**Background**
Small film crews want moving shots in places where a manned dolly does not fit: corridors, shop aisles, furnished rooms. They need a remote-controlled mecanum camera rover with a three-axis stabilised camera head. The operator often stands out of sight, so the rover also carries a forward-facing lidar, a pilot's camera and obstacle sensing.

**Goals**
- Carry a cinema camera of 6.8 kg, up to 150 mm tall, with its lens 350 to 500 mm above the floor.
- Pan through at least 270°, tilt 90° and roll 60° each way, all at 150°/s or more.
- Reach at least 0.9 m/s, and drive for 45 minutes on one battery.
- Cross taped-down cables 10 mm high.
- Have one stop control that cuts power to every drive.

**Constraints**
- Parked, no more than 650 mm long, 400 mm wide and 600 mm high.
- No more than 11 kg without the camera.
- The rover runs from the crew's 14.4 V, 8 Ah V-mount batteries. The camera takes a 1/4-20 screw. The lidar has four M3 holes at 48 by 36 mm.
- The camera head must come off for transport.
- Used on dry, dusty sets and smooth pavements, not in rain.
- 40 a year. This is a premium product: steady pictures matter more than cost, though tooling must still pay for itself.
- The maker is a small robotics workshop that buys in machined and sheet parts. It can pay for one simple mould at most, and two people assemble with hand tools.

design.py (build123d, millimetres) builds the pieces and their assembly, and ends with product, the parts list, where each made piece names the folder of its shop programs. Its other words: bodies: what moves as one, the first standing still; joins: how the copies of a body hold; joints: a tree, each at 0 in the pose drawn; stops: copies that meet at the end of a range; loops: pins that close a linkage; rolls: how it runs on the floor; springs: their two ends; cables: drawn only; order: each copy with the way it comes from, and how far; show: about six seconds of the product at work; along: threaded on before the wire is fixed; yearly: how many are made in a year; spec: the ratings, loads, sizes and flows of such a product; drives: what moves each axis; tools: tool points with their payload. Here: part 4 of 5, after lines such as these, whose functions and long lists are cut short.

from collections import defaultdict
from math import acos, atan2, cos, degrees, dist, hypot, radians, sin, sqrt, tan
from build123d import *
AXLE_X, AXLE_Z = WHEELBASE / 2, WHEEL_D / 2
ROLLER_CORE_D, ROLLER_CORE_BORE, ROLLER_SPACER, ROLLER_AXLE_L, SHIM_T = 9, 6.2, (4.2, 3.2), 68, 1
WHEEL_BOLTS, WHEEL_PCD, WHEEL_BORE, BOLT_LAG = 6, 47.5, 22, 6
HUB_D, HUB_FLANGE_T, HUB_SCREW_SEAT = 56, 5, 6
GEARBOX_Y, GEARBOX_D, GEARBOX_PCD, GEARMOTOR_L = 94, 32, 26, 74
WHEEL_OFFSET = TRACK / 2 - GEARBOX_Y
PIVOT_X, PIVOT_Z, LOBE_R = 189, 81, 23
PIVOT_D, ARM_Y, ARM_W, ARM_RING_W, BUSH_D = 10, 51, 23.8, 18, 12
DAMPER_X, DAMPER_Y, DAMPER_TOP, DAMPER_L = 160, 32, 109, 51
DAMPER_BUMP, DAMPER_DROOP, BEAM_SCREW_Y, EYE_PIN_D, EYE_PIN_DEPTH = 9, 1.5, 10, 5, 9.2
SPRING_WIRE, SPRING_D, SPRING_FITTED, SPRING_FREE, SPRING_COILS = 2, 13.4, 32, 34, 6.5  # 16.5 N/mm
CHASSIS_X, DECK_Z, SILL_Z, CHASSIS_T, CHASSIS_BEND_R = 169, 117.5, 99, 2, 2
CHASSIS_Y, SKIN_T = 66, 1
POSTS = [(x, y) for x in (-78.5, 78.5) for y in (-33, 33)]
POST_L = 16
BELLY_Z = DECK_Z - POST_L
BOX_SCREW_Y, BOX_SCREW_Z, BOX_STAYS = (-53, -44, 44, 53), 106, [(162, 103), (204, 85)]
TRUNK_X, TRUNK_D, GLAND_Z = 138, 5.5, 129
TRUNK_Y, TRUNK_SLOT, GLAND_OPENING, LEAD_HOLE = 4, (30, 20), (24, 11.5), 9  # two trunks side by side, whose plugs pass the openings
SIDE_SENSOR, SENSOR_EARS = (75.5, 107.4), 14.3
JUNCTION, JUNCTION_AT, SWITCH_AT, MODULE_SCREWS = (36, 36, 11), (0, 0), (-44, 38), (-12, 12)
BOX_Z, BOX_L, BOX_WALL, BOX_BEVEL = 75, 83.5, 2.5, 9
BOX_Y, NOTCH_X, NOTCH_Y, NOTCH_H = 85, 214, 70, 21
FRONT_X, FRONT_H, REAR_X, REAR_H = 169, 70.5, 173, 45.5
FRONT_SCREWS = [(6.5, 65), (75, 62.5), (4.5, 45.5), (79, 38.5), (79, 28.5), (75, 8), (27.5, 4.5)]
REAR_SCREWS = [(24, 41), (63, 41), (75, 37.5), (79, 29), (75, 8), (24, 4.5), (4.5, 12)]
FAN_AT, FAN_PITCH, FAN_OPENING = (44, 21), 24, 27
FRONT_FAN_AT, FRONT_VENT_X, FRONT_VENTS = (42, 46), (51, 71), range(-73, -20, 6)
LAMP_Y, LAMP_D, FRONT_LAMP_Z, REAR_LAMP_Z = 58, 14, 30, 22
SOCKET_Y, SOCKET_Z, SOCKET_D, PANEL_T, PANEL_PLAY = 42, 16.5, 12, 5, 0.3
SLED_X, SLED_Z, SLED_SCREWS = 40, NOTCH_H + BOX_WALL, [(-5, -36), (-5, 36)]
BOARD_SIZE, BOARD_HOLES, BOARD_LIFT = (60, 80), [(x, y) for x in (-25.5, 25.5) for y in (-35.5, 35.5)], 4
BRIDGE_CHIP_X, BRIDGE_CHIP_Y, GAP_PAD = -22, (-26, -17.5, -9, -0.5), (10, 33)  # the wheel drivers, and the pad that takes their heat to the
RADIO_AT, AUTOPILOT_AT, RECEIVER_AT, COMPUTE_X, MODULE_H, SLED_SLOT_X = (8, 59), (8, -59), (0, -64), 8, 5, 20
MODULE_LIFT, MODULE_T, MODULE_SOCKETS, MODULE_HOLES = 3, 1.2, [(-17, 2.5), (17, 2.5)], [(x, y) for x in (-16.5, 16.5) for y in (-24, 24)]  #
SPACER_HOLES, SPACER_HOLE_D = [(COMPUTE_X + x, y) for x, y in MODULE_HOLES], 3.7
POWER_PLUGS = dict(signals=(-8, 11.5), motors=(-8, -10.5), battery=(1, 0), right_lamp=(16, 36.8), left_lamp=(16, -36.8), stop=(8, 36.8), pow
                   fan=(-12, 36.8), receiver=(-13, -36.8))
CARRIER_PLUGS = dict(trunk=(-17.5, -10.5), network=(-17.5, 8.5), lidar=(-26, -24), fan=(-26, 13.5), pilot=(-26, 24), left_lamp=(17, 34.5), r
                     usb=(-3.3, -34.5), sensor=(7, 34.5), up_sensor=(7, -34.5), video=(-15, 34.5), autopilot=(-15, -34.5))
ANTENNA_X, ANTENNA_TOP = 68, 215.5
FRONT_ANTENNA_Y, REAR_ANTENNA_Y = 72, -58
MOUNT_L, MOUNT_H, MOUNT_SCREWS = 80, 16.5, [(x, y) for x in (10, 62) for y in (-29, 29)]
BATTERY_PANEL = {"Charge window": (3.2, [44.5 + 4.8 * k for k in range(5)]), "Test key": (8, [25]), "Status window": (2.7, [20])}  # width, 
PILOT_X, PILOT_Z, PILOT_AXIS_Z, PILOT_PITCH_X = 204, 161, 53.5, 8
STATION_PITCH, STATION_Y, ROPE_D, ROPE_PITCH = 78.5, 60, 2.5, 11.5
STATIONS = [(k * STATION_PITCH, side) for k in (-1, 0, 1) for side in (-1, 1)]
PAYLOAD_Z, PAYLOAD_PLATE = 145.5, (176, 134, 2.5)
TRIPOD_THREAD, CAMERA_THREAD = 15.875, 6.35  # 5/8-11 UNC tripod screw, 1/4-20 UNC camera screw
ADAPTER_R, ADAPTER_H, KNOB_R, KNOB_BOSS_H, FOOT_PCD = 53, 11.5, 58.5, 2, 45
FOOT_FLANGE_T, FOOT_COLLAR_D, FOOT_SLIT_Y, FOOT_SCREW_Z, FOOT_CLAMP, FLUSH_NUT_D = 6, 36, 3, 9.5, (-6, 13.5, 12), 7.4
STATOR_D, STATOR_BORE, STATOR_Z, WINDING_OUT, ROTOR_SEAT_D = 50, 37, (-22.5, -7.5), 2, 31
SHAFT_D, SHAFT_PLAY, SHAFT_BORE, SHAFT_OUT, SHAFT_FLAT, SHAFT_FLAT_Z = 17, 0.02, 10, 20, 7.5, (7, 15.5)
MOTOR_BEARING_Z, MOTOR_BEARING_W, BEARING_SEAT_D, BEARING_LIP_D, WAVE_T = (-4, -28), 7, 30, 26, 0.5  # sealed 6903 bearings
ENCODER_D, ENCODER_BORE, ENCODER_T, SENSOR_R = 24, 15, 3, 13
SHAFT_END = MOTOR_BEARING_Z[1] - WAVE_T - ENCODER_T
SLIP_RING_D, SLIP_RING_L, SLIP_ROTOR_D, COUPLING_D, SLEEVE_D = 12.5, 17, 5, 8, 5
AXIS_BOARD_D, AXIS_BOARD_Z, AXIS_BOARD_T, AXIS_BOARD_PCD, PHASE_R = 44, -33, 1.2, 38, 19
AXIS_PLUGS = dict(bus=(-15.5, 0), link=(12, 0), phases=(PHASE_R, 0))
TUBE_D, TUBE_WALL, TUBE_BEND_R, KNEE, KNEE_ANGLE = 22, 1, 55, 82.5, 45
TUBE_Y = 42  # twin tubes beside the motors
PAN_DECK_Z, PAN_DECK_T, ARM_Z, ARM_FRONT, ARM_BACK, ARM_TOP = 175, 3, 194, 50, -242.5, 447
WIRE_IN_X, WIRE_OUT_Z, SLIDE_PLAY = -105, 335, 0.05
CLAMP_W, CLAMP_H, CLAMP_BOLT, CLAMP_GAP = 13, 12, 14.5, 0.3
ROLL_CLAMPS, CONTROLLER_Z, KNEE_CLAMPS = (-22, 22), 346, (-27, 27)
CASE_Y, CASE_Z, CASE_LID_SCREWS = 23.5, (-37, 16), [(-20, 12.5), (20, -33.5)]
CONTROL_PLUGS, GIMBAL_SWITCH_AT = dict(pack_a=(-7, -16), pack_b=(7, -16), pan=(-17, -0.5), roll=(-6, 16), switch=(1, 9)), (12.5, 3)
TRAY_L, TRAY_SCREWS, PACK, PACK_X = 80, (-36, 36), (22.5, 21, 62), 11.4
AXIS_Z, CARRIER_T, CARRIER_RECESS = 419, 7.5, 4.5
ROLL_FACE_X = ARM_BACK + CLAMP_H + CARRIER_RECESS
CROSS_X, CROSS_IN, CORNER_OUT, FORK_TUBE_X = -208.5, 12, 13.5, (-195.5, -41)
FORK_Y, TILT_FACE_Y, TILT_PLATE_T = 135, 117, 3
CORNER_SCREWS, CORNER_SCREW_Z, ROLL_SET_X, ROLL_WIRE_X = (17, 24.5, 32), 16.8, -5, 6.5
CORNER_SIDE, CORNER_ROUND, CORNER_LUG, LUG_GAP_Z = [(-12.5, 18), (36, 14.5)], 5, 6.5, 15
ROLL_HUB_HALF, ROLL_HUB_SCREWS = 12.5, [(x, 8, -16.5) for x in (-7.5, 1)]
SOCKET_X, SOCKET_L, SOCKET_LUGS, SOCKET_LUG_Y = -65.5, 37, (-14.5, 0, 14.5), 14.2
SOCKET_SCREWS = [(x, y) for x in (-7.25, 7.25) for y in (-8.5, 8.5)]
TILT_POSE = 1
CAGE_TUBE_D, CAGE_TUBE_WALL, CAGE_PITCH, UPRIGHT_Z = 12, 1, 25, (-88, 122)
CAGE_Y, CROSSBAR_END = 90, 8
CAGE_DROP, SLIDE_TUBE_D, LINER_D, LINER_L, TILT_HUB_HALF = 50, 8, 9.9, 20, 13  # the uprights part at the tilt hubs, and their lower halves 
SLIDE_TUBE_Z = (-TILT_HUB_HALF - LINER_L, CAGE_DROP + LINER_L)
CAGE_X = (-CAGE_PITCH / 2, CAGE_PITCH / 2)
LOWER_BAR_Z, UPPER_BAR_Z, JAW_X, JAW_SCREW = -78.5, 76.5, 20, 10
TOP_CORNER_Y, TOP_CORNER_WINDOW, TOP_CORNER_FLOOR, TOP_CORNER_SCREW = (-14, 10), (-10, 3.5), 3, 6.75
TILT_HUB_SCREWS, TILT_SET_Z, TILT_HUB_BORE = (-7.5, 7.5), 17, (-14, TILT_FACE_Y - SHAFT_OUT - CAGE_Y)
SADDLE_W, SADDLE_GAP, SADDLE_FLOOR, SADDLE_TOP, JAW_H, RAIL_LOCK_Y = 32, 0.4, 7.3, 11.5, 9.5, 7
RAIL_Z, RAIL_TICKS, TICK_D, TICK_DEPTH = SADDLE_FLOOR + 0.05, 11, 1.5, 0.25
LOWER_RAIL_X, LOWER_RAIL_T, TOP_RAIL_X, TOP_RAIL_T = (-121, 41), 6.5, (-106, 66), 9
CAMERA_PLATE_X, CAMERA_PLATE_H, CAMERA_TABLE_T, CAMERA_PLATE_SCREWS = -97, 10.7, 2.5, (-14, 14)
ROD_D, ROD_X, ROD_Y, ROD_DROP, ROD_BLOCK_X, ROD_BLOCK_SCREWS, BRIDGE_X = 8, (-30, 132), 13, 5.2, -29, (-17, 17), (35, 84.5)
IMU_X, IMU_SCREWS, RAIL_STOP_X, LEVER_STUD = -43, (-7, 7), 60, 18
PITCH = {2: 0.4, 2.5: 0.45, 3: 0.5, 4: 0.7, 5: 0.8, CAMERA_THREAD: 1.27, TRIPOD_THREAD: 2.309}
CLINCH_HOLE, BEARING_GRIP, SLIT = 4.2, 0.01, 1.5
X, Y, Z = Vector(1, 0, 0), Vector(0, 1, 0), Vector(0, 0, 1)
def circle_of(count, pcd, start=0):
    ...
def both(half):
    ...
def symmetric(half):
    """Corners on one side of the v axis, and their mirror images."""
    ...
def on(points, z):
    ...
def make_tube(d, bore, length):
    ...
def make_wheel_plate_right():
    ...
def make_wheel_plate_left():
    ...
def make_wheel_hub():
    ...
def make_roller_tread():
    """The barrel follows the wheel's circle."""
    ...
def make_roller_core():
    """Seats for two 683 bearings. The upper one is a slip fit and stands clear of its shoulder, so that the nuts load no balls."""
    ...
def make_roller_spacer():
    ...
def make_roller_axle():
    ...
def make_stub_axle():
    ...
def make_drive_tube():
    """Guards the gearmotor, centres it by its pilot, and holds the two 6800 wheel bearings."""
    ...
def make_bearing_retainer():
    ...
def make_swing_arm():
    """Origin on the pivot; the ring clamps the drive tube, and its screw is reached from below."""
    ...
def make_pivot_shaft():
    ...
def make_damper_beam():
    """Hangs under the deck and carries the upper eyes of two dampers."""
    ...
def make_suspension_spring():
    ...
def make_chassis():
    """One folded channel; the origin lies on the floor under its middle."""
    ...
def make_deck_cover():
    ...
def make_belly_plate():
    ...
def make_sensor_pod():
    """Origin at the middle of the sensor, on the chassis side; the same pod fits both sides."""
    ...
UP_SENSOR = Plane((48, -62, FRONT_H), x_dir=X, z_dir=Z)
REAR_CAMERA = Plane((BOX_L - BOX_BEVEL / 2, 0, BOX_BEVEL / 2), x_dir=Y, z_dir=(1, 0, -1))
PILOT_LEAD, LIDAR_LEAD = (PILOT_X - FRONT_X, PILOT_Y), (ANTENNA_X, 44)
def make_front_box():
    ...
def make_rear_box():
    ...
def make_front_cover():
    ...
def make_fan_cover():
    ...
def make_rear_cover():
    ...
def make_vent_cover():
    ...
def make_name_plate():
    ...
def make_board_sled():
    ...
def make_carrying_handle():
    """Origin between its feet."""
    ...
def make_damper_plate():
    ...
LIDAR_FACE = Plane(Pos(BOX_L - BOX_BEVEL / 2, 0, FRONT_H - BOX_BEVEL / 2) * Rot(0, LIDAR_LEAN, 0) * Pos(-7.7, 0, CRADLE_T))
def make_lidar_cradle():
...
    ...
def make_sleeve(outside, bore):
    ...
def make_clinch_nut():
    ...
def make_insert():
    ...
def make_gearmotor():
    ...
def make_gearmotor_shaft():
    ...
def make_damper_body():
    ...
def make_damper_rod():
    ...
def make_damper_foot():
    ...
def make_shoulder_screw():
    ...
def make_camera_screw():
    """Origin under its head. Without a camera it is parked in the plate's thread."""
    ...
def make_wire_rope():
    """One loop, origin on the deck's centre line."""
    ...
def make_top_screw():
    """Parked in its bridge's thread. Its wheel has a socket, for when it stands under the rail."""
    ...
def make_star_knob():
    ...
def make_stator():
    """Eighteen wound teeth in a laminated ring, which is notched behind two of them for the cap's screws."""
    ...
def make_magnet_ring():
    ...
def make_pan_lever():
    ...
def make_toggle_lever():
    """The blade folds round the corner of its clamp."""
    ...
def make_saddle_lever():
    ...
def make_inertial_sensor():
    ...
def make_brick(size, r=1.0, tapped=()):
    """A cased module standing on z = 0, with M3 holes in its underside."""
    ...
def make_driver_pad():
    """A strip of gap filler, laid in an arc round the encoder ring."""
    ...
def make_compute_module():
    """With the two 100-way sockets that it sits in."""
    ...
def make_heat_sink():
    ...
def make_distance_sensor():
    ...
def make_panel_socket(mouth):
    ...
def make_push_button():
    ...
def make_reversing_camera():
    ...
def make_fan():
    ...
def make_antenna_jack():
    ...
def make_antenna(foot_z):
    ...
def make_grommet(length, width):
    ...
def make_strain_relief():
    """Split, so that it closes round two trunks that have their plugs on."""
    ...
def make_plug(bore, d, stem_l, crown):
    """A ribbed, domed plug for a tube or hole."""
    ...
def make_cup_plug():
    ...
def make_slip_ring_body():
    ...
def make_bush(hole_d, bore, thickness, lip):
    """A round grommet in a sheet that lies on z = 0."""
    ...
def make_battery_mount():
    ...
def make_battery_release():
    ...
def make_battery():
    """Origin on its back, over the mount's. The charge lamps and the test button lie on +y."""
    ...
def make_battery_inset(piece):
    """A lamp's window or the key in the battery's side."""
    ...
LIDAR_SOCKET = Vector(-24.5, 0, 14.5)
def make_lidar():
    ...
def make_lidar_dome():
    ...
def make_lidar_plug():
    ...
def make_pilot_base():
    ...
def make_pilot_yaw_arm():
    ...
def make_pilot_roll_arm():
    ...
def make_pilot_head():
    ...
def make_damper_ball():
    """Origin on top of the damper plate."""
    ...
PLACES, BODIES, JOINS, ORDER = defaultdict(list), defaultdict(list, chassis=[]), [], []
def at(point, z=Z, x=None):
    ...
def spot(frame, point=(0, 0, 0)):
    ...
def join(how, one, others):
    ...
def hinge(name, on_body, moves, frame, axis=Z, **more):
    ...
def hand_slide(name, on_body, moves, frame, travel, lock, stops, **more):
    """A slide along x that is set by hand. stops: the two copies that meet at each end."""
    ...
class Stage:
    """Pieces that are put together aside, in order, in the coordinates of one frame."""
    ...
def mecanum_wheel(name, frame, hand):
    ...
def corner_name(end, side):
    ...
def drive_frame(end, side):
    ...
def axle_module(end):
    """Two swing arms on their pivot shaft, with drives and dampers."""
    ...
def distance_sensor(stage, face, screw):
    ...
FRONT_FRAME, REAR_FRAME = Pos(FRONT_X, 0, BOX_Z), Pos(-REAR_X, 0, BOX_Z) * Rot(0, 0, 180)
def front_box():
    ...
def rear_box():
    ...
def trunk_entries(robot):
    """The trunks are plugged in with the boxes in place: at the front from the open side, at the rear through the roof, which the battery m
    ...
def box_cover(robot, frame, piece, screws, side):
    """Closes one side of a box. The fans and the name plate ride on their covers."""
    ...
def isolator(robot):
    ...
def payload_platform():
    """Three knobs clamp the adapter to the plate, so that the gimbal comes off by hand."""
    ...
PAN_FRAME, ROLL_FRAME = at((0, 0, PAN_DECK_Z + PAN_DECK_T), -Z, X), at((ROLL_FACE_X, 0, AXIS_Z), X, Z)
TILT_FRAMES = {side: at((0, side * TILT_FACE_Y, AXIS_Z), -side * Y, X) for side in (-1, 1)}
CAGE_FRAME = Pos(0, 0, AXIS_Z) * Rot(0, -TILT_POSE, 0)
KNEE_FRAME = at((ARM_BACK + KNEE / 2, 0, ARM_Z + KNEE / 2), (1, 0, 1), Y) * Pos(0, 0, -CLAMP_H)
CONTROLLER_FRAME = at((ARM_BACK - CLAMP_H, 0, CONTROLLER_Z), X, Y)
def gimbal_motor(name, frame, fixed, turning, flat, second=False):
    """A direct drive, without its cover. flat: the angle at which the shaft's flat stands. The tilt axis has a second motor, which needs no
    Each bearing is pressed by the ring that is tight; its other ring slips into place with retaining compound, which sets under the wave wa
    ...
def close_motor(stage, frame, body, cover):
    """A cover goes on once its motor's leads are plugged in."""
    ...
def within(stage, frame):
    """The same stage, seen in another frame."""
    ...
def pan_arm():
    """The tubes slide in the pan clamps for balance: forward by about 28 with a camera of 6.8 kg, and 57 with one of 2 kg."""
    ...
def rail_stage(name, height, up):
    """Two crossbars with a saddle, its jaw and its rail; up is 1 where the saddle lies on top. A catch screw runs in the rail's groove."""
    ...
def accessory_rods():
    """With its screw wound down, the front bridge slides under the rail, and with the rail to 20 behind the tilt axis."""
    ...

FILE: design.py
def camera_cage():
    """To take a tall camera and balance it, the lower stage draws down, the top stage slides up, and the rails slide."""
    lower, lower_corners = rail_stage("lower", LOWER_BAR_Z, 1)
    table = Stage("camera plate", "lower slide", lower.frame * Pos(CAMERA_PLATE_X, 0, RAIL_Z + LOWER_RAIL_T))
    table.put("Camera plate")
    table.put("Camera screw", Pos(0, 0, 0.2), -Z, 12)
    lower.take(table, Z, 10)
    lower.screws("Countersunk screw M3x16", [(CAMERA_PLATE_X + x, 0, RAIL_Z + LOWER_RAIL_T + CAMERA_PLATE_H) for x in CAMERA_PLATE_SCREWS], body=table.body)

    upper, upper_corners = rail_stage("top", UPPER_BAR_Z, -1)
    upper.put("Inertial sensor", at((IMU_X, 0, SADDLE_GAP), -Z, X), -Z, 10)
    upper.screws("Cap screw M3x10", [(IMU_X, y, SADDLE_GAP - 4) for y in IMU_SCREWS], -Z, travel=20)
    rods = accessory_rods()
    upper.take(rods, Z, 20)
    within(upper, rods.frame).screws("Cap screw M3x12", [(ROD_BLOCK_X + x, 0, -5) for x in ROD_BLOCK_SCREWS], -Z, rods.body, 20)

    cage = Stage("cage", "cage", CAGE_FRAME)
    cage.take(lower, Z, 0)
    uprights = {}
    for side, corner in zip((-1, 1), lower_corners):
        pair = lambda z: [Pos(x, side * CAGE_Y, z) for x in CAGE_X]
        legs = cage.put("Lower upright", pair(UPRIGHT_Z[0]), Z, 25, lower.body)
        join("clamp", corner, legs)
        liners, slides = (cage.put(piece, pair(SLIDE_TUBE_Z[0]), Z, 25, lower.body) for piece in ("Tube liner", "Slide tube"))
        place = at((0, side * CAGE_Y, 0), side * Y, -side * X)
        hub = cage.put("Tilt hub", place, Z, 90)
        pistons = cage.put("Tube liner", pair(CAGE_DROP), Z, 25, lower.body)
        for tube, liner, slide, piston in zip(legs, liners, slides, pistons):
            join("glue", liner, [tube, slide])
            join("glue", slide, piston)
        uprights[side] = cage.put("Upright", pair(0), Z, 75)
        join("clamp", hub, uprights[side])
        for z, way in zip(TILT_HUB_BORE, (Y, -Y)) if side < 0 else ():
            join("press", hub, cage.put("Wire sleeve", at(spot(place, (0, 0, z)), way), way, 20))
        for s in (-1, 1):
            cage.put("Toggle lever", at((s * JAW_X, side * (CAGE_Y + JAW_SCREW), LOWER_BAR_Z), s * X, side * Y), s * X, 20, lower.body)
            cage.screws("Button screw M3x16", [(s * JAW_X, side * (CAGE_Y - JAW_SCREW), z) for z in TILT_HUB_SCREWS], s * X)
    cage.take(upper, Z, 65)
    for side in (1, -1):
        for s in (-1, 1):
            cage.screws("Button screw M3x16", [(s * JAW_X, side * (CAGE_Y + JAW_SCREW), UPPER_BAR_Z + TOP_CORNER_SCREW)], s * X, upper.body)
    foot, corner = UPPER_BAR_Z + TOP_CORNER_Y[0], upper_corners[0]
    down, up = (CAGE_FRAME * at((CAGE_X[0], CAGE_Y, z), Y, way) for z, way in ((-TILT_HUB_HALF, -Z), (UPPER_BAR_Z, Z)))
    hand_slide("lower height", cage.body, lower.body, down, (0, CAGE_DROP), [hub, slides[0]], ([legs[0], hub], [pistons[0], hub]))
    hand_slide("top height", cage.body, upper.body, up, (TILT_HUB_HALF - foot, UPRIGHT_Z[1] - foot + 0.5), [corner, uprights[1][0]], [[corner, hub]], comes_out=True)
    return cage


def roll_fork():
    fork = Stage("fork", "roll fork", Pos(CROSS_X, 0, AXIS_Z))
    hub = fork.put("Roll hub")
    head = Stage("gimbal head", "roll fork")
    head.take(camera_cage(), Z, 0)
    for side in (-1, 1):
        join("press", hub, fork.put("Wire sleeve", at((ROLL_WIRE_X, side * CROSS_IN, 0), side * Y), side * Y, 28))
        cross = fork.put("Cross tube", at((0, side * CROSS_IN, 0), side * Y, X), side * Y, 25)
        place = at((0, side * FORK_Y, 0), side * Y, X)
        corner = fork.put("Fork corner", place, side * Y, 30)
        join("glue", cross, [hub, corner])
        join("press", cross, fork.put("Cup plug", place * Pos(0, 0, CORNER_OUT), side * Y, 10))
        tube = fork.put("Fork tube", at((FORK_TUBE_X[0] - CROSS_X, side * FORK_Y, 0), X), X, 28)
        fork.screws("Cap screw M3x12", [spot(place, (x, CORNER_LUG, CORNER_SCREW_Z)) for x in CORNER_SCREWS], -side * Z)

        name = "tilt" if side < 0 else "far tilt"
        unit = Stage(name + " unit", "roll fork", TILT_FRAMES[side])
        unit.put("Tilt plate")
        socket = within(unit, Location()).put("Fork socket", at((SOCKET_X, side * FORK_Y, AXIS_Z), -side * X, -side * Y), side * Y, 10)
        unit.take(gimbal_motor(name, unit.frame, "roll fork", "cage", side * (90 + TILT_POSE), side > 0), -Z, 45)
        unit.screws("Button screw M3x8", on([*MOTOR_SCREWS, *((SOCKET_X + x, y) for x, y in SOCKET_SCREWS)], TILT_PLATE_T))
        head.take(unit, side * Y, 22)
        within(head, CAGE_FRAME).screws("Set screw M4x5", [(0, side * (CAGE_Y + TILT_SET_Z), SHAFT_FLAT + 5)], body="cage")
        join("clamp", tube, [corner, socket])
    head.take(fork, -X, 48)
    for side in (-1, 1):
        head.screws("Button screw M3x10", [(SOCKET_X + x, side * (FORK_Y + 5), AXIS_Z + SOCKET_LUG_Y) for x in SOCKET_LUGS], side * Y)
        close_motor(head, TILT_FRAMES[side], "roll fork", "Tilt cover right" if side < 0 else "Tilt cover left")
    return head

def assemble():
    robot = Stage("robot", "chassis")
    chassis = robot.put("Chassis")
    join("press", chassis, robot.put("Standoff M3x16", [at((*p, DECK_Z), -Z) for p in POSTS], Z, 20))
    for side in (-1, 1):
        nuts = [*symmetric(BOX_STAYS), *((SIDE_SENSOR[0] + x, SIDE_SENSOR[1]) for x in both(SENSOR_EARS))]
        join("press", chassis, robot.put("Clinch nut M3", [at((x, side * (CHASSIS_Y - CHASSIS_T), z), -side * Y) for x, z in nuts], -side * Y, 5))
        face = Plane((SIDE_SENSOR[0], side * CHASSIS_Y, SIDE_SENSOR[1]), x_dir=-side * X, z_dir=side * Y)
        robot.put("Sensor pod", face.location, side * Y, 8)
        distance_sensor(robot, face.offset(3), "Button screw M3x8")
    isolator(robot)
    deck = Stage("deck", "chassis", Pos(0, 0, DECK_Z))
    lid = deck.put("Deck cover")
    join("press", lid, deck.put("Trunk grommet", [Pos(x, 0, 0) for x in both(TRUNK_X)], Z, 5))
    join("press", lid, deck.put("Lead grommet", Location(), Z, 5))
    robot.take(deck, Z, 30)
    robot.screws("Button screw M3x6", on(POSTS, DECK_Z + SKIN_T))
    for end, box in ((1, front_box()), (-1, rear_box())):
        robot.take(axle_module(end), -Z, 70)
        robot.screws("Button screw M3x8", [(end * DAMPER_X, y, DECK_Z) for y in both(BEAM_SCREW_Y)])
        for side in (-1, 1):
            robot.screws("Button screw M5x12", [(end * PIVOT_X, side * CHASSIS_Y, PIVOT_Z)], side * Y)
        robot.take(box, end * X, 60)
        robot.put("Button screw M3x6", [at((end * (CHASSIS_X - CHASSIS_T), y, BOX_SCREW_Z), -end * X) for y in BOX_SCREW_Y], path=[[-end * 75, 0, 0], [0, 0, -75]])  # from the open belly
        for side in (-1, 1):
            robot.screws("Button screw M3x10", [(end * x, side * (NOTCH_Y + BOX_WALL), z) for x, z in BOX_STAYS], side * Y, travel=25)
    trunk_entries(robot)
    for frame, screws, covers in ((FRONT_FRAME, FRONT_SCREWS, ("Front cover", "Fan cover")), (REAR_FRAME, REAR_SCREWS, ("Vent cover", "Rear cover"))):
        for side, piece in zip((-1, 1), covers):
            box_cover(robot, frame, piece, screws, side)

    belly = Stage("belly", "chassis", Pos(0, 0, BELLY_Z))
    belly.put("Belly plate", Pos(0, 0, -SKIN_T))
    for piece, (x, y) in (("Harness junction", JUNCTION_AT), ("Ethernet switch", SWITCH_AT)):
        belly.put(piece, Pos(x, y, 0), Z, 10)
        belly.screws("Button screw M3x6", [(x + dx, y, -SKIN_T) for dx in MODULE_SCREWS], -Z)
    robot.take(belly, -Z, 20)
    robot.screws("Button screw M3x6", on(POSTS, BELLY_Z - SKIN_T), -Z)
    robot.take(payload_platform(), Z, 10)
    robot.screws("Cap screw M4x10", [(x, side * STATION_Y, PAYLOAD_Z) for x, side in STATIONS])

    # To move sideways the rollers form an X from above: each rear wheel is the mirror image of the wheel in front of it
    for end in (1, -1):
        for side in (-1, 1):
            frame = drive_frame(end, side) * Rot(0, 0, BOLT_LAG) * Pos(0, 0, WHEEL_OFFSET)
            wheel = mecanum_wheel(corner_name(end, side) + " wheel", frame, -end * side)
            robot.take(wheel, side * Y, 35)
            within(robot, frame).screws("Cap screw M3x16", [(0, 0, HUB_SCREW_SEAT)], body=wheel.body, travel=40)

    gimbal = pan_arm()
    gimbal.take(roll_fork(), X, 20)
    hub = within(gimbal, Pos(CROSS_X, 0, AXIS_Z))
    hub.screws("Set screw M4x12", [(ROLL_SET_X, 0, SHAFT_FLAT + 12)], body="roll fork")
    hub.screws("Cap screw M4x16", ROLL_HUB_SCREWS, Y, "roll fork", 42)
    join("clamp", "Roll hub-1", "Steel motor shaft-2")
    join("press", "Roll hub-1", hub.put("Hub plug", at((ROLL_HUB_HALF, 0, 0), X), X, 8, "roll fork"))
    robot.take(gimbal, Z, 25)
    robot.screws("Set screw M4x8", [(-SHAFT_FLAT - 8, 0, PAYLOAD_Z + ADAPTER_H + FOOT_SCREW_Z)], -X, travel=90)
    join("clamp", "Pan foot-1", "Steel motor shaft-1")
    insets = [(piece, Pos(x, 0, 0), None) for piece, (_, places) in BATTERY_PANEL.items() for x in places]
    battery, *_ = within(robot, REAR_FRAME * Pos(0, 0, REAR_H + MOUNT_H)).unit([("Battery", Location(), None), *insets], X, 100)
    join("snap", battery, "Battery release-1")
    # Bearings and slip ring turn without end; on this vehicle the controller stops the arm short of the pilot camera
    hinge("pan", "chassis", "pan head", PAN_FRAME * Pos(0, 0, -13), -Z, range=[-135, 165])
    hinge("gimbal roll", "pan arm", "roll fork", ROLL_FRAME * Pos(0, 0, -13), Z, range=[-75, 75])  # the controller's range; the leads cross in a slip ring
    hinge("tilt", "roll fork", "cage", TILT_FRAMES[-1] * Pos(0, 0, -13), Z, range=[-135, 135])  # the controller's range; the leads cross in a slip ring
    ORDER.extend(robot.steps)


assemble()



CABLES = []


def leg(body, frame, *points):
    return [(body, Vector(spot(frame, p))) for p in points]


def cable(d, corners):
    """A cable along straight runs between corners (body, point), bent at a little over three diameters."""
    ways = [(b - a).normalized() for (_, a), (_, b) in zip(corners, corners[1:])]
    through = [(*corners[0], ways[0])]
    for (body, point), before, after in zip(corners[1:], ways, ways[1:]):
        setback = 3.1 * d * tan(radians(before.get_angle(after)) / 2)
        through += [(body, point - before * setback, before), (body, point + after * setback, after)]
    through.append((*corners[-1], ways[-1]))
    CABLES.append({"d": d, "finish": "black rubber", "through": [[body, [round(v, 2) for v in p], [round(v, 4) for v in way]] for body, p, way in through]})


def twin_lead(frame, *points, body="chassis"):
    """Two single cores side by side, from a lamp or button into a plug."""
    points = [Vector(point) for point in points]
    first, last = (points[1] - points[0]).normalized(), (points[-1] - points[-2]).normalized()
    for aside in (Vector(s, s, s) for s in both(0.5)):
        shifts = [aside - first * aside.dot(first), *[aside] * (len(points) - 2), aside - last * aside.dot(last)]
        cable(1, leg(body, frame, *(point + shift for point, shift in zip(points, shifts))))


WORLD, BOARD_TOP, TRUNK_Z, HARNESS_Z = Location(), SLED_Z + BOARD_LIFT + 1.6, 105, 110.3
HEAVY_BUS_D, BUS_D, SIGNAL_BUS_D, LEAD_D = 3.2, 2.8, 2.2, 1.5


def down_to(plug, height):
    """The last two corners of a lead that drops into an upright socket of a box's board."""
    return (SLED_X + plug[0], plug[1], height), (SLED_X + plug[0], plug[1], BOARD_TOP + 0.5)


def sideways_to(plug, reach):
    """The last two corners of a lead to a socket on the power board's edge, which faces the box's open side."""
    side = 1 if plug[1] > 0 else -1
    return [(SLED_X + plug[0], plug[1] + side * y, BOARD_TOP + 2.1) for y in (reach, 2.9)]


def chassis_harness():
    half, switch_x = JUNCTION[0] / 2, SWITCH_AT[0] + 18
    for end, frame, inner_x, plugs in ((1, FRONT_FRAME, FRONT_X, (CARRIER_PLUGS["trunk"], CARRIER_PLUGS["network"])), (-1, REAR_FRAME, REAR_X, (POWER_PLUGS["signals"], POWER_PLUGS["motors"]))):
        dive = inner_x - 12.5
        for side, plug in zip((-1, 1), plugs):
            y, tail = side * TRUNK_Y, side * (GEARBOX_Y - GEARMOTOR_L)
            belly = [(switch_x, 40), (25, 40), (75, y)] if plug == CARRIER_PLUGS["network"] else [(end * half, y)]
            cable(TRUNK_D, leg("chassis", WORLD, *on(belly, TRUNK_Z), (end * (dive - 42), y, TRUNK_Z), (end * dive, y, GLAND_Z))
                  + leg("chassis", frame, (SLED_X + plug[0], end * y, GLAND_Z - BOX_Z), down_to(plug, 0)[1]))
            y = side * 10
            cable(3, leg(corner_name(end, side) + " arm", WORLD, (end * AXLE_X, tail, AXLE_Z), (end * AXLE_X, y, AXLE_Z), (end * (AXLE_X - 30), y, AXLE_Z))
                  + leg("chassis", WORLD, (end * (AXLE_X - 33), y, HARNESS_Z), (end * half, y, HARNESS_Z)))
    x, z = SIDE_SENSOR
    for side in (-1, 1):
        cable(2, leg("chassis", WORLD, (x, side * (CHASSIS_Y + 3), z), (x, side * 50, z), (8, side * 50, HARNESS_Z), (8, side * half, HARNESS_Z)))
    cable(2, leg("chassis", WORLD, (switch_x, 28, z), (-10, 28, z), (-10, half, z)))
    cable(SIGNAL_BUS_D, leg("chassis", WORLD, (0, 0, BELLY_Z + JUNCTION[2]), (0, 0, DECK_Z + 4.5), (0, 3, DECK_Z + 12), (0, 0, DECK_Z + 19.5)) + leg("chassis", PAN_FRAME, (0, 0, SHAFT_END + SLIP_RING_L)))


def rear_leads():
    lead = lambda d, *points: cable(d, leg("chassis", REAR_FRAME, *points))
    plugs, slot, back = POWER_PLUGS, SLED_X + SLED_SLOT_X, BOX_L - 12
    lead(4, *down_to(plugs["battery"], REAR_H + 11))
    for s, lamp, button in ((1, "right_lamp", "stop"), (-1, "left_lamp", "power")):
        y, z = s * (LAMP_Y - 4), REAR_LAMP_Z + 4.5
        twin_lead(REAR_FRAME, (BOX_L - 8, y, z), (back - 1, y, z), *sideways_to(plugs[lamp], 11))
        lead(LEAD_D, (back, s * SOCKET_Y, SOCKET_Z), (slot + 5.5, s * SOCKET_Y, SOCKET_Z), (slot + 5.5, s * SOCKET_Y, 35.5), (slot - 4, s * 56, 35.5), *sideways_to(plugs[button], 14))
    rise = lambda s: [(slot + 2, s * SOCKET_Y, SOCKET_Z - 4), (slot + 2, s * SOCKET_Y, 39.5), (SLED_X + 6, s * 58, 39.5)]
    lead(LEAD_D, (BOX_L - 4.5, 0, REAR_LAMP_Z), (slot + 6, 0, REAR_LAMP_Z - 2), *rise(1), *sideways_to(plugs["sensor"], 14))
    lead(LEAD_D, *(REAR_CAMERA.from_local_coords((0, 0, z)) for z in (-7, -16)), *rise(-1), *sideways_to(plugs["camera"], 14))
    x, z = FAN_AT[0] - 9, FAN_AT[1] + 13.5
    lead(LEAD_D, (x, BOX_Y - SKIN_T - 7, z), (x, 64, z), *sideways_to(plugs["fan"], 12))
    x, y, z = SLED_X + RECEIVER_AT[0], RECEIVER_AT[1], SLED_Z + SKIN_T + 4
    lead(LEAD_D, (x - 9, y + 9, z), (x - 9, y + 12, z), *sideways_to(plugs["receiver"], 6))
    lead(1.2, (ANTENNA_X, REAR_ANTENNA_Y, REAR_H - 8), (ANTENNA_X, REAR_ANTENNA_Y, z), (x + 13, REAR_ANTENNA_Y, z))


def front_leads():
    lead = lambda d, *points: cable(d, leg("chassis", FRONT_FRAME, *points))
    plugs, slot, back, module_top = CARRIER_PLUGS, SLED_X + SLED_SLOT_X, BOX_L - 12, SLED_Z + SKIN_T + 12
    for s, lamp, socket, module in ((1, "left_lamp", "ethernet", "video"), (-1, "right_lamp", "usb", "autopilot")):
        y, z = s * (LAMP_Y - 3), FRONT_LAMP_Z + 3
        twin_lead(FRONT_FRAME, (BOX_L - 8, y, z), (back - 0.3, y, z), (back - 0.3, y, 43), (slot - 3, s * 50, 43), *down_to(plugs[lamp], 43))
        lead(3, (back, s * SOCKET_Y, SOCKET_Z), (slot + 1, s * SOCKET_Y, SOCKET_Z), (slot + 1, s * SOCKET_Y, 52), *down_to(plugs[socket], 52))
        lead(2, (SLED_X - 6, s * 55, module_top), (SLED_X - 6, s * 55, 44), *down_to(plugs[module], 44))
    lead(LEAD_D, (BOX_L - 4.5, 0, FRONT_LAMP_Z + 1), (back - 1.5, 0, FRONT_LAMP_Z + 1), (back - 1.5, 0, 47), *down_to(plugs["sensor"], 47))
    lead(LEAD_D, UP_SENSOR.offset(-4.5).origin, UP_SENSOR.offset(-24).origin, *down_to(plugs["up_sensor"], FRONT_H - 24))
    x, z = FRONT_FAN_AT[0] - 9, FRONT_FAN_AT[1] + 13.5
    lead(LEAD_D, (x, BOX_Y - SKIN_T - 7, z), (x, 68, z), (20, 48, 44), (20, 20, 44), *down_to(plugs["fan"], 44))
    lead(1.2, (ANTENNA_X, FRONT_ANTENNA_Y, FRONT_H - 8), (ANTENNA_X - 2, FRONT_ANTENNA_Y - 2, module_top))
    lead(3, (*PILOT_LEAD, PILOT_Z - BOX_Z), (*PILOT_LEAD, 56), *down_to(plugs["pilot"], 48))
    outlet = LIDAR_FACE.from_local_coords(LIDAR_SOCKET + (-15, 9, 0))
    lead(4, outlet, outlet + (0, LIDAR_LEAD[1] - 9, 0), (*LIDAR_LEAD, FRONT_H + 14), (*LIDAR_LEAD, 59), *down_to(plugs["lidar"], 62))


def gimbal_harness():
    over, run = AXIS_BOARD_Z - AXIS_BOARD_T - 1.7, 16
    bus, link, capsule = (AXIS_PLUGS["bus"][0], 0, over), (AXIS_PLUGS["link"][0], 0, over), (0, 0, SHAFT_END + SLIP_RING_L)

    def controller(plug, *before):
        x, y = CONTROL_PLUGS[plug][0], CONTROL_PLUGS[plug][1] + CONTROL_BOARD_AT[1]
        return leg("pan arm", CONTROLLER_FRAME, *before, (x, y, run), (x, y, CONTROL_BOARD_AT[2] + 1.7))

    motors = [("pan head", PAN_FRAME), ("pan arm", ROLL_FRAME), ("roll fork", TILT_FRAMES[-1]), ("roll fork", TILT_FRAMES[1])]
    for body, frame in motors:
        cable(BUS_D, leg(body, frame, (PHASE_R, 0, STATOR_Z[0] - WINDING_OUT), (PHASE_R, 0, AXIS_BOARD_Z)))
    for body, frame in motors[:-1]:
        cable(BUS_D, leg(body, frame, (SLIP_ROTOR_D / 2, 0, over - 0.4), link))
    y, entry = TUBE_Y + 4, WIRE_OUT_Z - CONTROLLER_Z
    cable(BUS_D, leg("pan head", PAN_FRAME, bus, (-36, 0, over)) + leg("pan head", WORLD, (-36, 0, ARM_Z))  # the loop is slack for the arm's slide
          + leg("pan arm", WORLD, (-60, -20, ARM_Z), (WIRE_IN_X, -20, ARM_Z), (WIRE_IN_X, y, ARM_Z), *((x, y, z) for x, z in ARM_PATH[1:3]), (ARM_BACK, y, WIRE_OUT_Z))
          + controller("pan", (CASE_Y - 4, entry, CLAMP_H), (CASE_Y - 16, entry, run)))
    for s, plug in ((-1, "pack_a"), (1, "pack_b")):
        cable(HEAVY_BUS_D, leg("pan arm", KNEE_FRAME, (s * PACK_X, PACK[2] / 2, CLAMP_H)) + leg("pan arm", WORLD, (ARM_BACK, s * PACK_X, ARM_Z + KNEE))
              + controller(plug, (CONTROL_PLUGS[plug][0], CASE_Z[0] - 8, run)))
    cable(HEAVY_BUS_D, leg("pan arm", ROLL_FRAME, bus, (-33, 0, over)) + controller("roll", (CONTROL_PLUGS["roll"][0], CASE_Z[1] + 5, run)))
    x, y = CONTROL_PLUGS["switch"][0], CONTROL_PLUGS["switch"][1] + CONTROL_BOARD_AT[1]
    twin_lead(CONTROLLER_FRAME, (GIMBAL_SWITCH_AT[0] - SOCKET_D / 2, GIMBAL_SWITCH_AT[1], 13.5), (x, y, 13.5), (x, y, CONTROL_BOARD_AT[2] + 1.9), body="pan arm")
    for side, frame in TILT_FRAMES.items():
        x, y, aside, out = CROSS_X + ROLL_WIRE_X, side * FORK_Y, side * 1.5, side * (FORK_Y + 6)
        cable(BUS_D, leg("roll fork", Pos(0, 0, AXIS_Z), (ROLL_FACE_X + capsule[2], aside, 0), (x, aside, 0), (x, y, 0), (x + 25, y, 0), (SOCKET_X, out, 0), (-37, out, 0))
              + leg("roll fork", frame, (-31.5, 0, over), bus))
    y, top = 24 - CAGE_Y, UPPER_BAR_Z + 6.5
    cable(SIGNAL_BUS_D, leg("cage", TILT_FRAMES[-1], capsule) + leg("cage", CAGE_FRAME, (0, y, 0), (16, y, 0), (16, y, -16), (CAGE_X[0], y, -16))  # the loop is slack for the top stage's slide
          + leg("top stage", CAGE_FRAME, (CAGE_X[0], y, 60), (-24, y, 72), (IMU_X, -44, 73), (IMU_X, -28, top), (IMU_X, -13, top)))


chassis_harness()
rear_leads()
front_leads()
gimbal_harness()


def copies(piece, shape):
    return [place * shape for place in PLACES[piece]]


if __name__ == "__main__":
    assembly = Compound(children=[
        *copies("Chassis", make_chassis()),  # Chassis
        *copies("Sensor pod", make_sensor_pod()),  # Sensor pod
        *copies("Rope foot bar", make_rope_foot_bar()),  # Rope foot bar
        *copies("Rope head bar", make_rope_head_bar()),  # Rope head bar
        *copies("Deck cover", make_deck_cover()),  # Deck cover
        *copies("Front box", make_front_box()),  # Front box
        *copies("Board sled", make_board_sled()),  # Board sled
        *copies("Carrier board", make_carrier_board()),  # Carrier board
        *copies("Carrying handle", make_carrying_handle()),  # Carrying handle
        *copies("Damper plate", make_damper_plate()),  # Damper plate
        *copies("Lidar cradle", make_lidar_cradle()),  # Lidar cradle
        *copies("Rear box", make_rear_box()),  # Rear box
        *copies("Power board", make_power_board()),  # Power board
        *copies("Pivot shaft", make_pivot_shaft()),  # Pivot shaft
        *copies("Swing arm", make_swing_arm()),  # Swing arm
        *copies("Stub axle", make_stub_axle()),  # Stub axle
        *copies("Drive tube", make_drive_tube()),  # Drive tube
        *copies("Bearing retainer", make_bearing_retainer()),  # Bearing retainer
        *copies("Suspension spring", make_suspension_spring()),  # Suspension spring
        *copies("Damper beam", make_damper_beam()),  # Damper beam
        *copies("Front cover", make_front_cover()),  # Front cover
        *copies("Name plate", make_name_plate()),  # Name plate
        *copies("Fan cover", make_fan_cover()),  # Fan cover
        *copies("Vent cover", make_vent_cover()),  # Vent cover
        *copies("Rear cover", make_rear_cover()),  # Rear cover
        *copies("Belly plate", make_belly_plate()),  # Belly plate
        *copies("Adapter base", make_adapter_base()),  # Adapter base
        *copies("Pan foot", make_pan_foot()),  # Pan foot
        *copies("Payload plate", make_payload_plate()),  # Payload plate
        *copies("Wheel hub", make_wheel_hub()),  # Wheel hub
        *copies("Wheel plate right", make_wheel_plate_right()),  # Wheel plate right
        *copies("Roller core", make_roller_core()),  # Roller core
        *copies("Roller tread", make_roller_tread()),  # Roller tread
        *copies("Roller spacer", make_roller_spacer()),  # Roller spacer
        *copies("Roller axle", make_roller_axle()),  # Roller axle
        *copies("Wheel plate left", make_wheel_plate_left()),  # Wheel plate left
        *copies("Pan deck", make_pan_deck()),  # Pan deck
        *copies("Pan shroud", make_pan_shroud()),  # Pan shroud
        *copies("Motor housing", make_motor_housing()),  # Motor housing
        *copies("Motor shaft", make_motor_shaft()),  # Motor shaft
        *copies("Steel motor shaft", make_steel_motor_shaft()),  # Steel motor shaft
        *copies("Motor cap", make_motor_cap()),  # Motor cap
        *copies("Axis board", make_axis_board()),  # Axis board
        *copies("Pan cover", make_pan_cover()),  # Pan cover
        *copies("Pan clamp", make_pan_clamp()),  # Pan clamp
        *copies("Pan skirt", make_pan_skirt()),  # Pan skirt
        *copies("Pan tube", make_pan_tube()),  # Pan tube
        *copies("Wired pan tube", make_wired_pan_tube()),  # Wired pan tube
        *copies("Clamp cap", make_clamp_cap()),  # Clamp cap
        *copies("Clamp saddle", make_clamp_saddle()),  # Clamp saddle
        *copies("Battery tray", make_battery_tray()),  # Battery tray
        *copies("Battery lid", make_battery_lid()),  # Battery lid
        *copies("Controller case", make_controller_case()),  # Controller case
        *copies("Gimbal board", make_gimbal_board()),  # Gimbal board
        *copies("Controller lid", make_controller_lid()),  # Controller lid
        *copies("Roll carrier", make_roll_carrier()),  # Roll carrier
        *copies("Roll cover", make_roll_cover()),  # Roll cover
        *copies("Roll hub", make_roll_hub()),  # Roll hub
        *copies("Lower saddle", make_lower_saddle()),  # Lower saddle
        *copies("Crossbar", make_crossbar()),  # Crossbar
        *copies("Saddle jaw", make_saddle_jaw()),  # Saddle jaw
        *copies("Cage corner", make_cage_corner()),  # Cage corner
        *copies("Lower rail", make_lower_rail()),  # Lower rail
        *copies("Camera plate", make_camera_plate()),  # Camera plate
        *copies("Top saddle", make_top_saddle()),  # Top saddle
        *copies("Top cage corner", make_top_cage_corner()),  # Top cage corner
        *copies("Top rail", make_top_rail()),  # Top rail
        *copies("Rod block", make_rod_block()),  # Rod block
        *copies("Accessory rod", make_accessory_rod()),  # Accessory rod
        *copies("Rod bridge", make_rod_bridge()),  # Rod bridge
        *copies("Lower upright", make_lower_upright()),  # Lower upright
        *copies("Tube liner", make_tube_liner()),  # Tube liner
        *copies("Slide tube", make_slide_tube()),  # Slide tube
        *copies("Upright", make_upright()),  # Upright
        *copies("Tilt hub", make_tilt_hub()),  # Tilt hub
        *copies("Cross tube", make_cross_tube()),  # Cross tube
        *copies("Fork corner", make_fork_corner()),  # Fork corner
        *copies("Fork tube", make_fork_tube()),  # Fork tube
        *copies("Tilt plate", make_tilt_plate()),  # Tilt plate
        *copies("Fork socket", make_fork_socket()),  # Fork socket
        *copies("Tilt cover right", make_tilt_cover_right()),  # Tilt cover right
        *copies("Tilt cover left", make_tilt_cover_left()),  # Tilt cover left
        *copies("Standoff M3x16", make_tube(CLINCH_HOLE, 3, POST_L)),  # Standoff M3x16
        *copies("Clinch nut M3", make_clinch_nut()),  # Clinch nut M3
        *copies("Distance sensor", make_distance_sensor()),  # Distance sensor
        *copies("Wire rope", make_wire_rope()),  # Wire rope
        *copies("Trunk grommet", make_grommet(*TRUNK_SLOT)),  # Trunk grommet
        *copies("Lead grommet", make_bush(LEAD_HOLE, 3.5, SKIN_T, 1)),  # Lead grommet
        *copies("Lock nut M4", make_lock_nut()),  # Lock nut M4
        *copies("Nut M3", make_nut(3, 5.5, 2.4)),  # Nut M3
        *copies("Insert M3x4", make_insert()),  # Insert M3x4
        *copies("Strain relief", make_strain_relief()),  # Strain relief
        *copies("Standoff M3x4", make_tube(CLINCH_HOLE, 3, BOARD_LIFT)),  # Standoff M3x4
        *copies("Module spacer", make_sleeve([(SPACER_HOLE_D - 0.2, -1.4), (SPACER_HOLE_D - 0.2, 0), (5.1, 0), (5.1, MODULE_LIFT)], 2.5)),  # Module spacer
        *copies("Compute module", make_compute_module()),  # Compute module
        *copies("Heat sink", make_heat_sink()),  # Heat sink
        *copies("Autopilot", make_brick((38, 30, 12), 2)),  # Autopilot
        *copies("Video link", make_brick((42, 30, 12), 2)),  # Video link
        *copies("USB socket", make_panel_socket((8.6, 2.8))),  # USB socket
        *copies("Panel nut M12", make_tube(14.5, SOCKET_D, 2)),  # Panel nut M12

        *copies("Lamp", make_turned([(LAMP_D, -8), (LAMP_D, 0), (LAMP_D + 2, 0), (LAMP_D + 2, 0.6), (9, 1.2)])),  # Lamp
        *copies("Panel nut M14", make_tube(16.5, LAMP_D, 2)),  # Panel nut M14
        *copies("Ethernet socket", make_panel_socket((8.2, 4))),  # Ethernet socket
        *copies("Antenna jack", make_antenna_jack()),  # Antenna jack
        *copies("Jack nut", make_nut(6.35, 8, 1.8)),  # Jack nut
        *copies("Front antenna", make_antenna(BOX_Z + FRONT_H)),  # Front antenna
        *copies("Damper ball", make_damper_ball()),  # Damper ball
        *copies("Pilot base", make_pilot_base()),  # Pilot base
        *copies("Pilot yaw arm", make_pilot_yaw_arm()),  # Pilot yaw arm
        *copies("Pilot roll arm", make_pilot_roll_arm()),  # Pilot roll arm
        *copies("Pilot head", make_pilot_head()),  # Pilot head
        *copies("Lidar", make_lidar()),  # Lidar
        *copies("Lidar dome", make_lidar_dome()),  # Lidar dome
        *copies("Lidar plug", make_lidar_plug()),  # Lidar plug
        *copies("Reversing camera", make_reversing_camera()),  # Reversing camera
        *copies("Thermal pad", make_brick((*GAP_PAD, BOARD_LIFT - SKIN_T), 1)),  # Thermal pad
        *copies("Radio receiver", make_brick((26, 18, 6), 2)),  # Radio receiver
        *copies("Power button", make_push_button()),  # Power button
        *copies("Stop button", make_push_button()),  # Stop button
        *copies("Rear antenna", make_antenna(BOX_Z + REAR_H)),  # Rear antenna
        *copies("Battery mount", make_battery_mount()),  # Battery mount
        *copies("Battery release", make_battery_release()),  # Battery release
        *copies("Pivot bush", make_sleeve([(BUSH_D, -9, 0.4), (BUSH_D, 0), (16, 0), (16, 1)], PIVOT_D + 0.04)),  # Pivot bush
        *copies("Gearmotor", make_gearmotor()),  # Gearmotor
        *copies("Gearmotor shaft", make_gearmotor_shaft()),  # Gearmotor shaft
        *copies("Wheel bearing outer ring", make_tube(19, 12.9, 5)),  # Wheel bearing outer ring
        *copies("Wheel bearing inner ring", make_tube(12.9, 10, 5)),  # Wheel bearing inner ring
        *copies("Outer distance ring", make_tube(18.95, 16.5, 5)),  # Outer distance ring
        *copies("Inner distance ring", make_tube(12.8, 10.05, 5)),  # Inner distance ring
        *copies("Drive pin", make_turned([(3, 0, 0.3), (3, 16, 0.3)])),  # Drive pin
        *copies("Eye spacer", make_tube(7.8, EYE_PIN_D + 0.05, 4.5)),  # Eye spacer
        *copies("Damper body", make_damper_body()),  # Damper body
        *copies("Damper rod", make_damper_rod()),  # Damper rod
        *copies("Damper collar", make_tube(SPRING_D, 8, 3)),  # Damper collar
        *copies("Damper foot", make_damper_foot()),  # Damper foot
        *copies("Shoulder screw", make_shoulder_screw()),  # Shoulder screw
        *copies("Fan", make_fan()),  # Fan
        *copies("Harness junction", make_brick(JUNCTION, 2, MODULE_SCREWS)),  # Harness junction
        *copies("Ethernet switch", make_brick((36, 36, 9), 2, MODULE_SCREWS)),  # Ethernet switch
        *copies("Flush nut M5", make_tube(FLUSH_NUT_D, 5, 2.3)),  # Flush nut M5
        *copies("Star knob", make_star_knob()),  # Star knob
        *copies("Roller bearing outer ring", make_tube(7, 4.3, 3)),  # Roller bearing outer ring
        *copies("Roller bearing inner ring", make_tube(4.3, 3, 3)),  # Roller bearing inner ring
        *copies("Roller shim", make_tube(4, 3.05, SHIM_T)),  # Roller shim
        *copies("Dome nut M3", make_dome_nut()),  # Dome nut M3
        *copies("Stator", make_stator()),  # Stator
        *copies("Magnet ring", make_magnet_ring()),  # Magnet ring
        *copies("Motor bearing outer ring", make_tube(BEARING_SEAT_D, 21.2, MOTOR_BEARING_W)),  # Motor bearing outer ring
        *copies("Motor bearing inner ring", make_tube(21.2, SHAFT_D, MOTOR_BEARING_W)),  # Motor bearing inner ring
        *copies("Wave washer", make_tube(BEARING_SEAT_D - 0.2, BEARING_LIP_D, WAVE_T)),  # Wave washer
        *copies("Encoder ring", make_tube(ENCODER_D, ENCODER_BORE, ENCODER_T)),  # Encoder ring
        *copies("Slip ring body", make_slip_ring_body()),  # Slip ring body
        *copies("Slip ring rotor", make_turned([(SLIP_ROTOR_D, -5), (SLIP_ROTOR_D, 11.5)])),  # Slip ring rotor
        *copies("Thermal pad strip", make_driver_pad()),  # Thermal pad strip
        *copies("Slip ring coupling", make_bush(COUPLING_D, SLIP_ROTOR_D, AXIS_BOARD_T, 0.6)),  # Slip ring coupling
        *copies("Wire sleeve", make_sleeve([(SLEEVE_D, -3), (SLEEVE_D, 0), (6.8, 0), (6.8, 0.8)], 3.6)),  # Wire sleeve
        *copies("Pan lever", make_pan_lever()),  # Pan lever
        *copies("Tube plug", make_plug(TUBE_D - 2 * TUBE_WALL, TUBE_D, 7, 2)),  # Tube plug
        *copies("Cup plug", make_cup_plug()),  # Cup plug
        *copies("Hub plug", make_plug(SHAFT_D, SHAFT_D + 3, 3.5, 1.5)),  # Hub plug
        *copies("Thumb screw", make_turned([(3, -5, 0.3), (3, 0), (12, 0), (12, 2.5, 0.4)])),  # Thumb screw
        *copies("Gimbal battery", make_brick((PACK[1], PACK[2], PACK[0]), 2)),  # Gimbal battery
        *copies("Saddle lever", make_saddle_lever()),  # Saddle lever
        *copies("Camera screw", make_camera_screw()),  # Camera screw
        *copies("Inertial sensor", make_inertial_sensor()),  # Inertial sensor
        *copies("Rail stop screw", make_turned([(3, -6), (3, 0), (4, 0), (4, 3.5), (6.5, 3.5), (6.5, 5)])),  # Rail stop screw
        *copies("Camera top screw", make_top_screw()),  # Camera top screw
        *copies("Knurled nut", make_sleeve([(10, 0, 0.3), (10, 5, 0.3)], CAMERA_THREAD)),  # Knurled nut
        *copies("Toggle lever", make_toggle_lever()),  # Toggle lever
        *copies("Battery", make_battery()),  # Battery
        *copies("Charge window", make_battery_inset("Charge window")),  # Charge window
        *copies("Test key", make_battery_inset("Test key")),  # Test key
        *copies("Status window", make_battery_inset("Status window")),  # Status window
        *copies("Button screw M3x10", make_screw("Button screw M3x10")),  # Button screw M3x10
        *copies("Button screw M3x16", make_screw("Button screw M3x16")),  # Button screw M3x16
        *copies("Button screw M3x20", make_screw("Button screw M3x20")),  # Button screw M3x20
        *copies("Button screw M3x25", make_screw("Button screw M3x25")),  # Button screw M3x25
        *copies("Button screw M3x5", make_screw("Button screw M3x5")),  # Button screw M3x5
        *copies("Button screw M3x6", make_screw("Button screw M3x6")),  # Button screw M3x6
        *copies("Button screw M3x8", make_screw("Button screw M3x8")),  # Button screw M3x8
        *copies("Button screw M5x12", make_screw("Button screw M5x12")),  # Button screw M5x12
        *copies("Cap screw M2.5x30", make_screw("Cap screw M2.5x30")),  # Cap screw M2.5x30
        *copies("Cap screw M2.5x8", make_screw("Cap screw M2.5x8")),  # Cap screw M2.5x8
        *copies("Cap screw M3x10", make_screw("Cap screw M3x10")),  # Cap screw M3x10
        *copies("Cap screw M3x12", make_screw("Cap screw M3x12")),  # Cap screw M3x12
        *copies("Cap screw M3x16", make_screw("Cap screw M3x16")),  # Cap screw M3x16
        *copies("Cap screw M3x25", make_screw("Cap screw M3x25")),  # Cap screw M3x25
        *copies("Cap screw M3x30", make_screw("Cap screw M3x30")),  # Cap screw M3x30
        *copies("Cap screw M3x8", make_screw("Cap screw M3x8")),  # Cap screw M3x8
        *copies("Cap screw M4x10", make_screw("Cap screw M4x10")),  # Cap screw M4x10
        *copies("Cap screw M4x12", make_screw("Cap screw M4x12")),  # Cap screw M4x12
        *copies("Cap screw M4x16", make_screw("Cap screw M4x16")),  # Cap screw M4x16
        *copies("Cap screw M4x30", make_screw("Cap screw M4x30")),  # Cap screw M4x30
        *copies("Cap screw M4x40", make_screw("Cap screw M4x40")),  # Cap screw M4x40
        *copies("Countersunk screw M3x16", make_screw("Countersunk screw M3x16")),  # Countersunk screw M3x16
        *copies("Countersunk screw M3x8", make_screw("Countersunk screw M3x8")),  # Countersunk screw M3x8
        *copies("Hex bolt M5x8", make_screw("Hex bolt M5x8")),  # Hex bolt M5x8
        *copies("Pan screw M2x5", make_screw("Pan screw M2x5")),  # Pan screw M2x5
        *copies("Pan screw M2.5x5", make_screw("Pan screw M2.5x5")),  # Pan screw M2.5x5
        *copies("Set screw M3x6", make_screw("Set screw M3x6")),  # Set screw M3x6
        *copies("Set screw M4x12", make_screw("Set screw M4x12")),  # Set screw M4x12
        *copies("Set screw M4x5", make_screw("Set screw M4x5")),  # Set screw M4x5
        *copies("Set screw M4x6", make_screw("Set screw M4x6")),  # Set screw M4x6
        *copies("Set screw M4x8", make_screw("Set screw M4x8")),  # Set screw M4x8
        *copies("Tapping screw 2.2x4.5", make_screw("Tapping screw 2.2x4.5")),  # Tapping screw 2.2x4.5
        *copies("Tapping screw 2.2x6.5", make_screw("Tapping screw 2.2x6.5")),  # Tapping screw 2.2x6.5
    ])

# ---------------------------------------------------------------- product

AL6061, AL7075, AL5052, NYLON = "aluminium 6061-T6", "aluminium 7075-T6", "aluminium 5052-H32", "PA12"
BLACK, GREY, CARBON, TAN, SILVER = "#151517 anodised", "#3b3b3e anodised", "#29292c anodised", "#bfb69b paint", "aluminium"
MADE = {
    (AL5052, TAN): ["Wheel plate right", "Wheel plate left", "Front cover", "Fan cover", "Rear cover", "Vent cover"],
    (AL5052, BLACK): ["Chassis", "Belly plate", "Name plate", "Damper plate", "Bearing retainer", "Payload plate"],
    (AL5052, "#3f8fc4 anodised"): ["Deck cover"],
    (AL5052, SILVER): ["Board sled"],
    (AL5052, GREY): ["Controller lid", "Battery lid"],
    (AL6061, BLACK): ["Wheel hub", "Drive tube", "Swing arm", "Damper beam", "Adapter base"],
    (AL6061, SILVER): ["Roller core", "Rope foot bar", "Rope head bar"],
    (AL6061, GREY): ["Pan foot", "Motor housing", "Motor cap", "Pan deck", "Pan clamp", "Clamp cap", "Clamp saddle", "Roll carrier", "Roll hub", "Fork corner", "Fork socket", "Tilt plate", "Tilt hub", "Cage corner",
                     "Top cage corner", "Lower saddle", "Top saddle", "Saddle jaw", "Lower rail", "Top rail", "Camera plate", "Rod block", "Rod bridge"],
    (AL6061, CARBON): ["Pan tube", "Wired pan tube", "Cross tube"],
    (AL7075, SILVER): ["Pivot shaft", "Motor shaft", "Roller spacer"],
    ("stainless steel 303", "stainless steel"): ["Roller axle", "Stub axle"],
    ("alloy steel 42CrMo4", "blackened steel"): ["Steel motor shaft"],
    ("spring steel", "blackened steel"): ["Suspension spring"],
    ("rubber NR", "black rubber"): ["Roller tread"],
    (NYLON, "#151517 plastic"): ["Front box", "Rear box", "Sensor pod", "Carrying handle", "Lidar cradle"],
    (NYLON, "#3b3b3e plastic"): ["Pan shroud", "Pan skirt", "Pan cover", "Roll cover", "Tilt cover right", "Tilt cover left", "Controller case", "Battery tray"],
    ("FR4", "green plastic"): ["Power board", "Carrier board", "Gimbal board", "Axis board"],
}


def thread(male, d, start, end, pitch=None):
    return {"male": male, "d": d, "pitch": pitch or PITCH[d], "from": list(start), "to": list(end)}


def bought(name, material, finish, grams, *threads, **more):
    return dict(bought=name, material=material, finish=finish, grams=grams, **({"threads": list(threads)} if threads else {}), **more)


def tapped_m3(points, depth):
    return [thread(False, 3, (*p, 0), (*p, depth)) for p in points]


DARK, STEEL = "#1c1c1e plastic", "stainless steel 304"
GEARMOTOR = "brushed DC motor 32 mm with 90:1 planetary gear and Hall counter, 14.4 V 20 W, 153 rpm"
DAMPER = "oil damper, 52.5 between the eyes, 10.5 stroke, with threaded preload collar"
FRAMELESS = "frameless brushless motor 50 x 15, 18 slots, 20 poles, 29.6 V, 9.1 ohm, 0.6 N m, with thermistor"
SLIP_RING = "capsule slip ring 12.5 mm, 8 ways, 2 A"
LIDAR = "dome lidar, 360 degrees, 9 to 27 V 6.5 W"
PILOT = "three-axis gimbal camera with brushless motors, 11 to 25 V 5 W"
V_BATTERY = "V-mount lithium-ion battery 4S2P 14.4 V 8 Ah with protection and thermistor"
V_MOUNT = "V-mount battery plate with latch, 14.4 V 10 A"
PATCHED = ("Button screw M3x6", "Button screw M3x8", "Button screw M5x12", "Cap screw M4x10")  # they clamp thin sheet, and are bought with a locking patch on the thread
PANEL_THREAD = thread(True, SOCKET_D, (0, 0, 0), (0, 0, -9), 0.75)
BOUGHT = {
    **{name: {"bought": f"{SCREW_STANDARDS[kind]} {name.rpartition(' ')[2]}" + " with nylon patch" * (name in PATCHED), **({"finish": "stainless steel"} if kind == "Hex bolt" or name == "Cap screw M4x10" else {})}
       for name in PLACES if (kind := name.rpartition(" ")[0]) in SCREW_STANDARDS},
    **{f"{name} {ring} ring": {"bought": f"BEARING {number}"} for name, number in (("Roller bearing", 683), ("Wheel bearing", 6800)) for ring in ("outer", "inner")},
    **{f"Motor bearing {ring} ring": bought("BEARING 6903-2RS, sealed, 17 x 30 x 7", "bearing steel 100Cr6", "steel", grams) for ring, grams in (("outer", 12), ("inner", 6))},
    "Dome nut M3": {"bought": "DIN1587 M3", "finish": "stainless steel"},
    "Clinch nut M3": {"bought": "CLINCH M3"},
    "Nut M3": {"bought": "ISO4032 M3"},
    "Lock nut M4": {"bought": "ISO10511 M4"},
    "Standoff M3x4": {"bought": "STANDOFF M3x4"},
    "Standoff M3x16": {"bought": "STANDOFF M3x16"},
    "Insert M3x4": {"bought": "INSERT M3x4"},
    "Drive pin": {"bought": "ISO2338 3x16"},
    **{name: bought(f"roll-wrapped carbon tube {size}, cut to length", "carbon fibre", "#29292c plastic", grams)
       for name, size, grams in (("Fork tube", "22 x 1", 15.8), ("Upright", "12 x 1, ground", 6.5), ("Lower upright", "12 x 1", 4), ("Crossbar", "12 x 1", 8.8), ("Accessory rod", "8 x 2", 9.5),
                                 ("Slide tube", "8 x 1, ground", 3.4), ("Tube liner", "10 x 1, ground", 0.8))},
    "Roller shim": bought("shim ring 3 x 4 x 1", STEEL, "stainless steel", 0.04),
    "Outer distance ring": bought("distance ring 16.5 x 19 x 5", STEEL, "stainless steel", 2.7),
    "Inner distance ring": bought("distance ring 10 x 12.8 x 5", STEEL, "stainless steel", 2),
    "Pivot bush": bought("flanged plain bush 10 x 12 x 10", "acetal (POM)", "#d9d2b0 plastic", 0.6),
    "Gearmotor": bought(GEARMOTOR, "mild steel S235", "zinc steel", 185, *tapped_m3(circle_of(4, GEARBOX_PCD, 45), -7)),
    "Gearmotor shaft": bought(GEARMOTOR, "steel C45", "steel", 6),
    "Damper body": bought(DAMPER, AL6061, BLACK, 5),
    "Damper rod": bought(DAMPER, STEEL, "stainless steel", 2, thread(True, 3, (0, 0, -41), (0, 0, -46))),
    "Damper collar": bought(DAMPER, AL6061, "#3f8fc4 paint", 1),
    "Damper foot": bought("rod end M3 with seat for a 13.4 mm damper spring", AL6061, BLACK, 1.4, thread(False, 3, (0, 0, -41), (0, 0, -46.6))),
    "Eye spacer": bought("spacer 5 x 7.8 x 4.5", AL6061, SILVER, 0.35),
    "Shoulder screw": bought("shoulder screw 5 x 10, M4, grade 12.9", "alloy steel 42CrMo4", "blackened steel", 4, thread(True, 4, (0, 0, -10), (0, 0, -18))),
    "Wire rope": bought("stainless wire rope 7 x 19, 2.5 mm", STEEL, "stainless steel", 2.8),
    "Flush nut M5": bought("flush self-clinching nut M5 for 2.3 mm sheet", STEEL, "stainless steel", 0.4, thread(False, 5, (0, 0, 0), (0, 0, 2.3))),
    "Module spacer": bought("solder-on spacer M2.5 x 3", "mild steel S235", "zinc steel", 0.4, thread(False, 2.5, (0, 0, MODULE_LIFT), (0, 0, -1.4))),
    "Thumb screw": bought("flat knurled thumb screw DIN 653 M3 x 5", STEEL, "blackened steel", 2.4, thread(True, 3, (0, 0, 0), (0, 0, -5))),
    "Star knob": bought("star knob 36 mm with M5 x 16 stud", "PA6-GF30", DARK, 16, thread(True, 5, (0, 0, 0), (0, 0, -16))),
    "Stator": bought(FRAMELESS, "copper", "copper", 108),
    "Magnet ring": bought(FRAMELESS, "mild steel S235", "steel", 27),
    "Wave washer": bought("wave spring washer 26 x 29.8", "spring steel", "steel", 0.4),
    "Encoder ring": bought("diametral neodymium ring magnet 15 x 24 x 3", "mild steel S235", "steel", 6.2),
    "Slip ring body": bought(SLIP_RING, "PBT-GF30", DARK, 4),
    "Slip ring rotor": bought(SLIP_RING, "PBT-GF30", DARK, 1),
    "Slip ring coupling": bought("grommet 5 mm for an 8 mm hole", "silicone", "black rubber", 0.1),
    "Hub plug": bought("ribbed domed plug for a 17 mm hole", "TPE", "#3b3b3e plastic", 0.5),
    "Tube plug": bought("ribbed domed plug for 22 x 1 tube", "TPE", "#3b3b3e plastic", 1),
    "Cup plug": bought("hollow plug for 22 x 1 tube", "TPE", DARK, 0.8),
    "Pan lever": bought("clamping lever with M4 x 30 stud", AL6061, GREY, 5, thread(True, 4, (0, 0, 0), (0, 0, -30))),
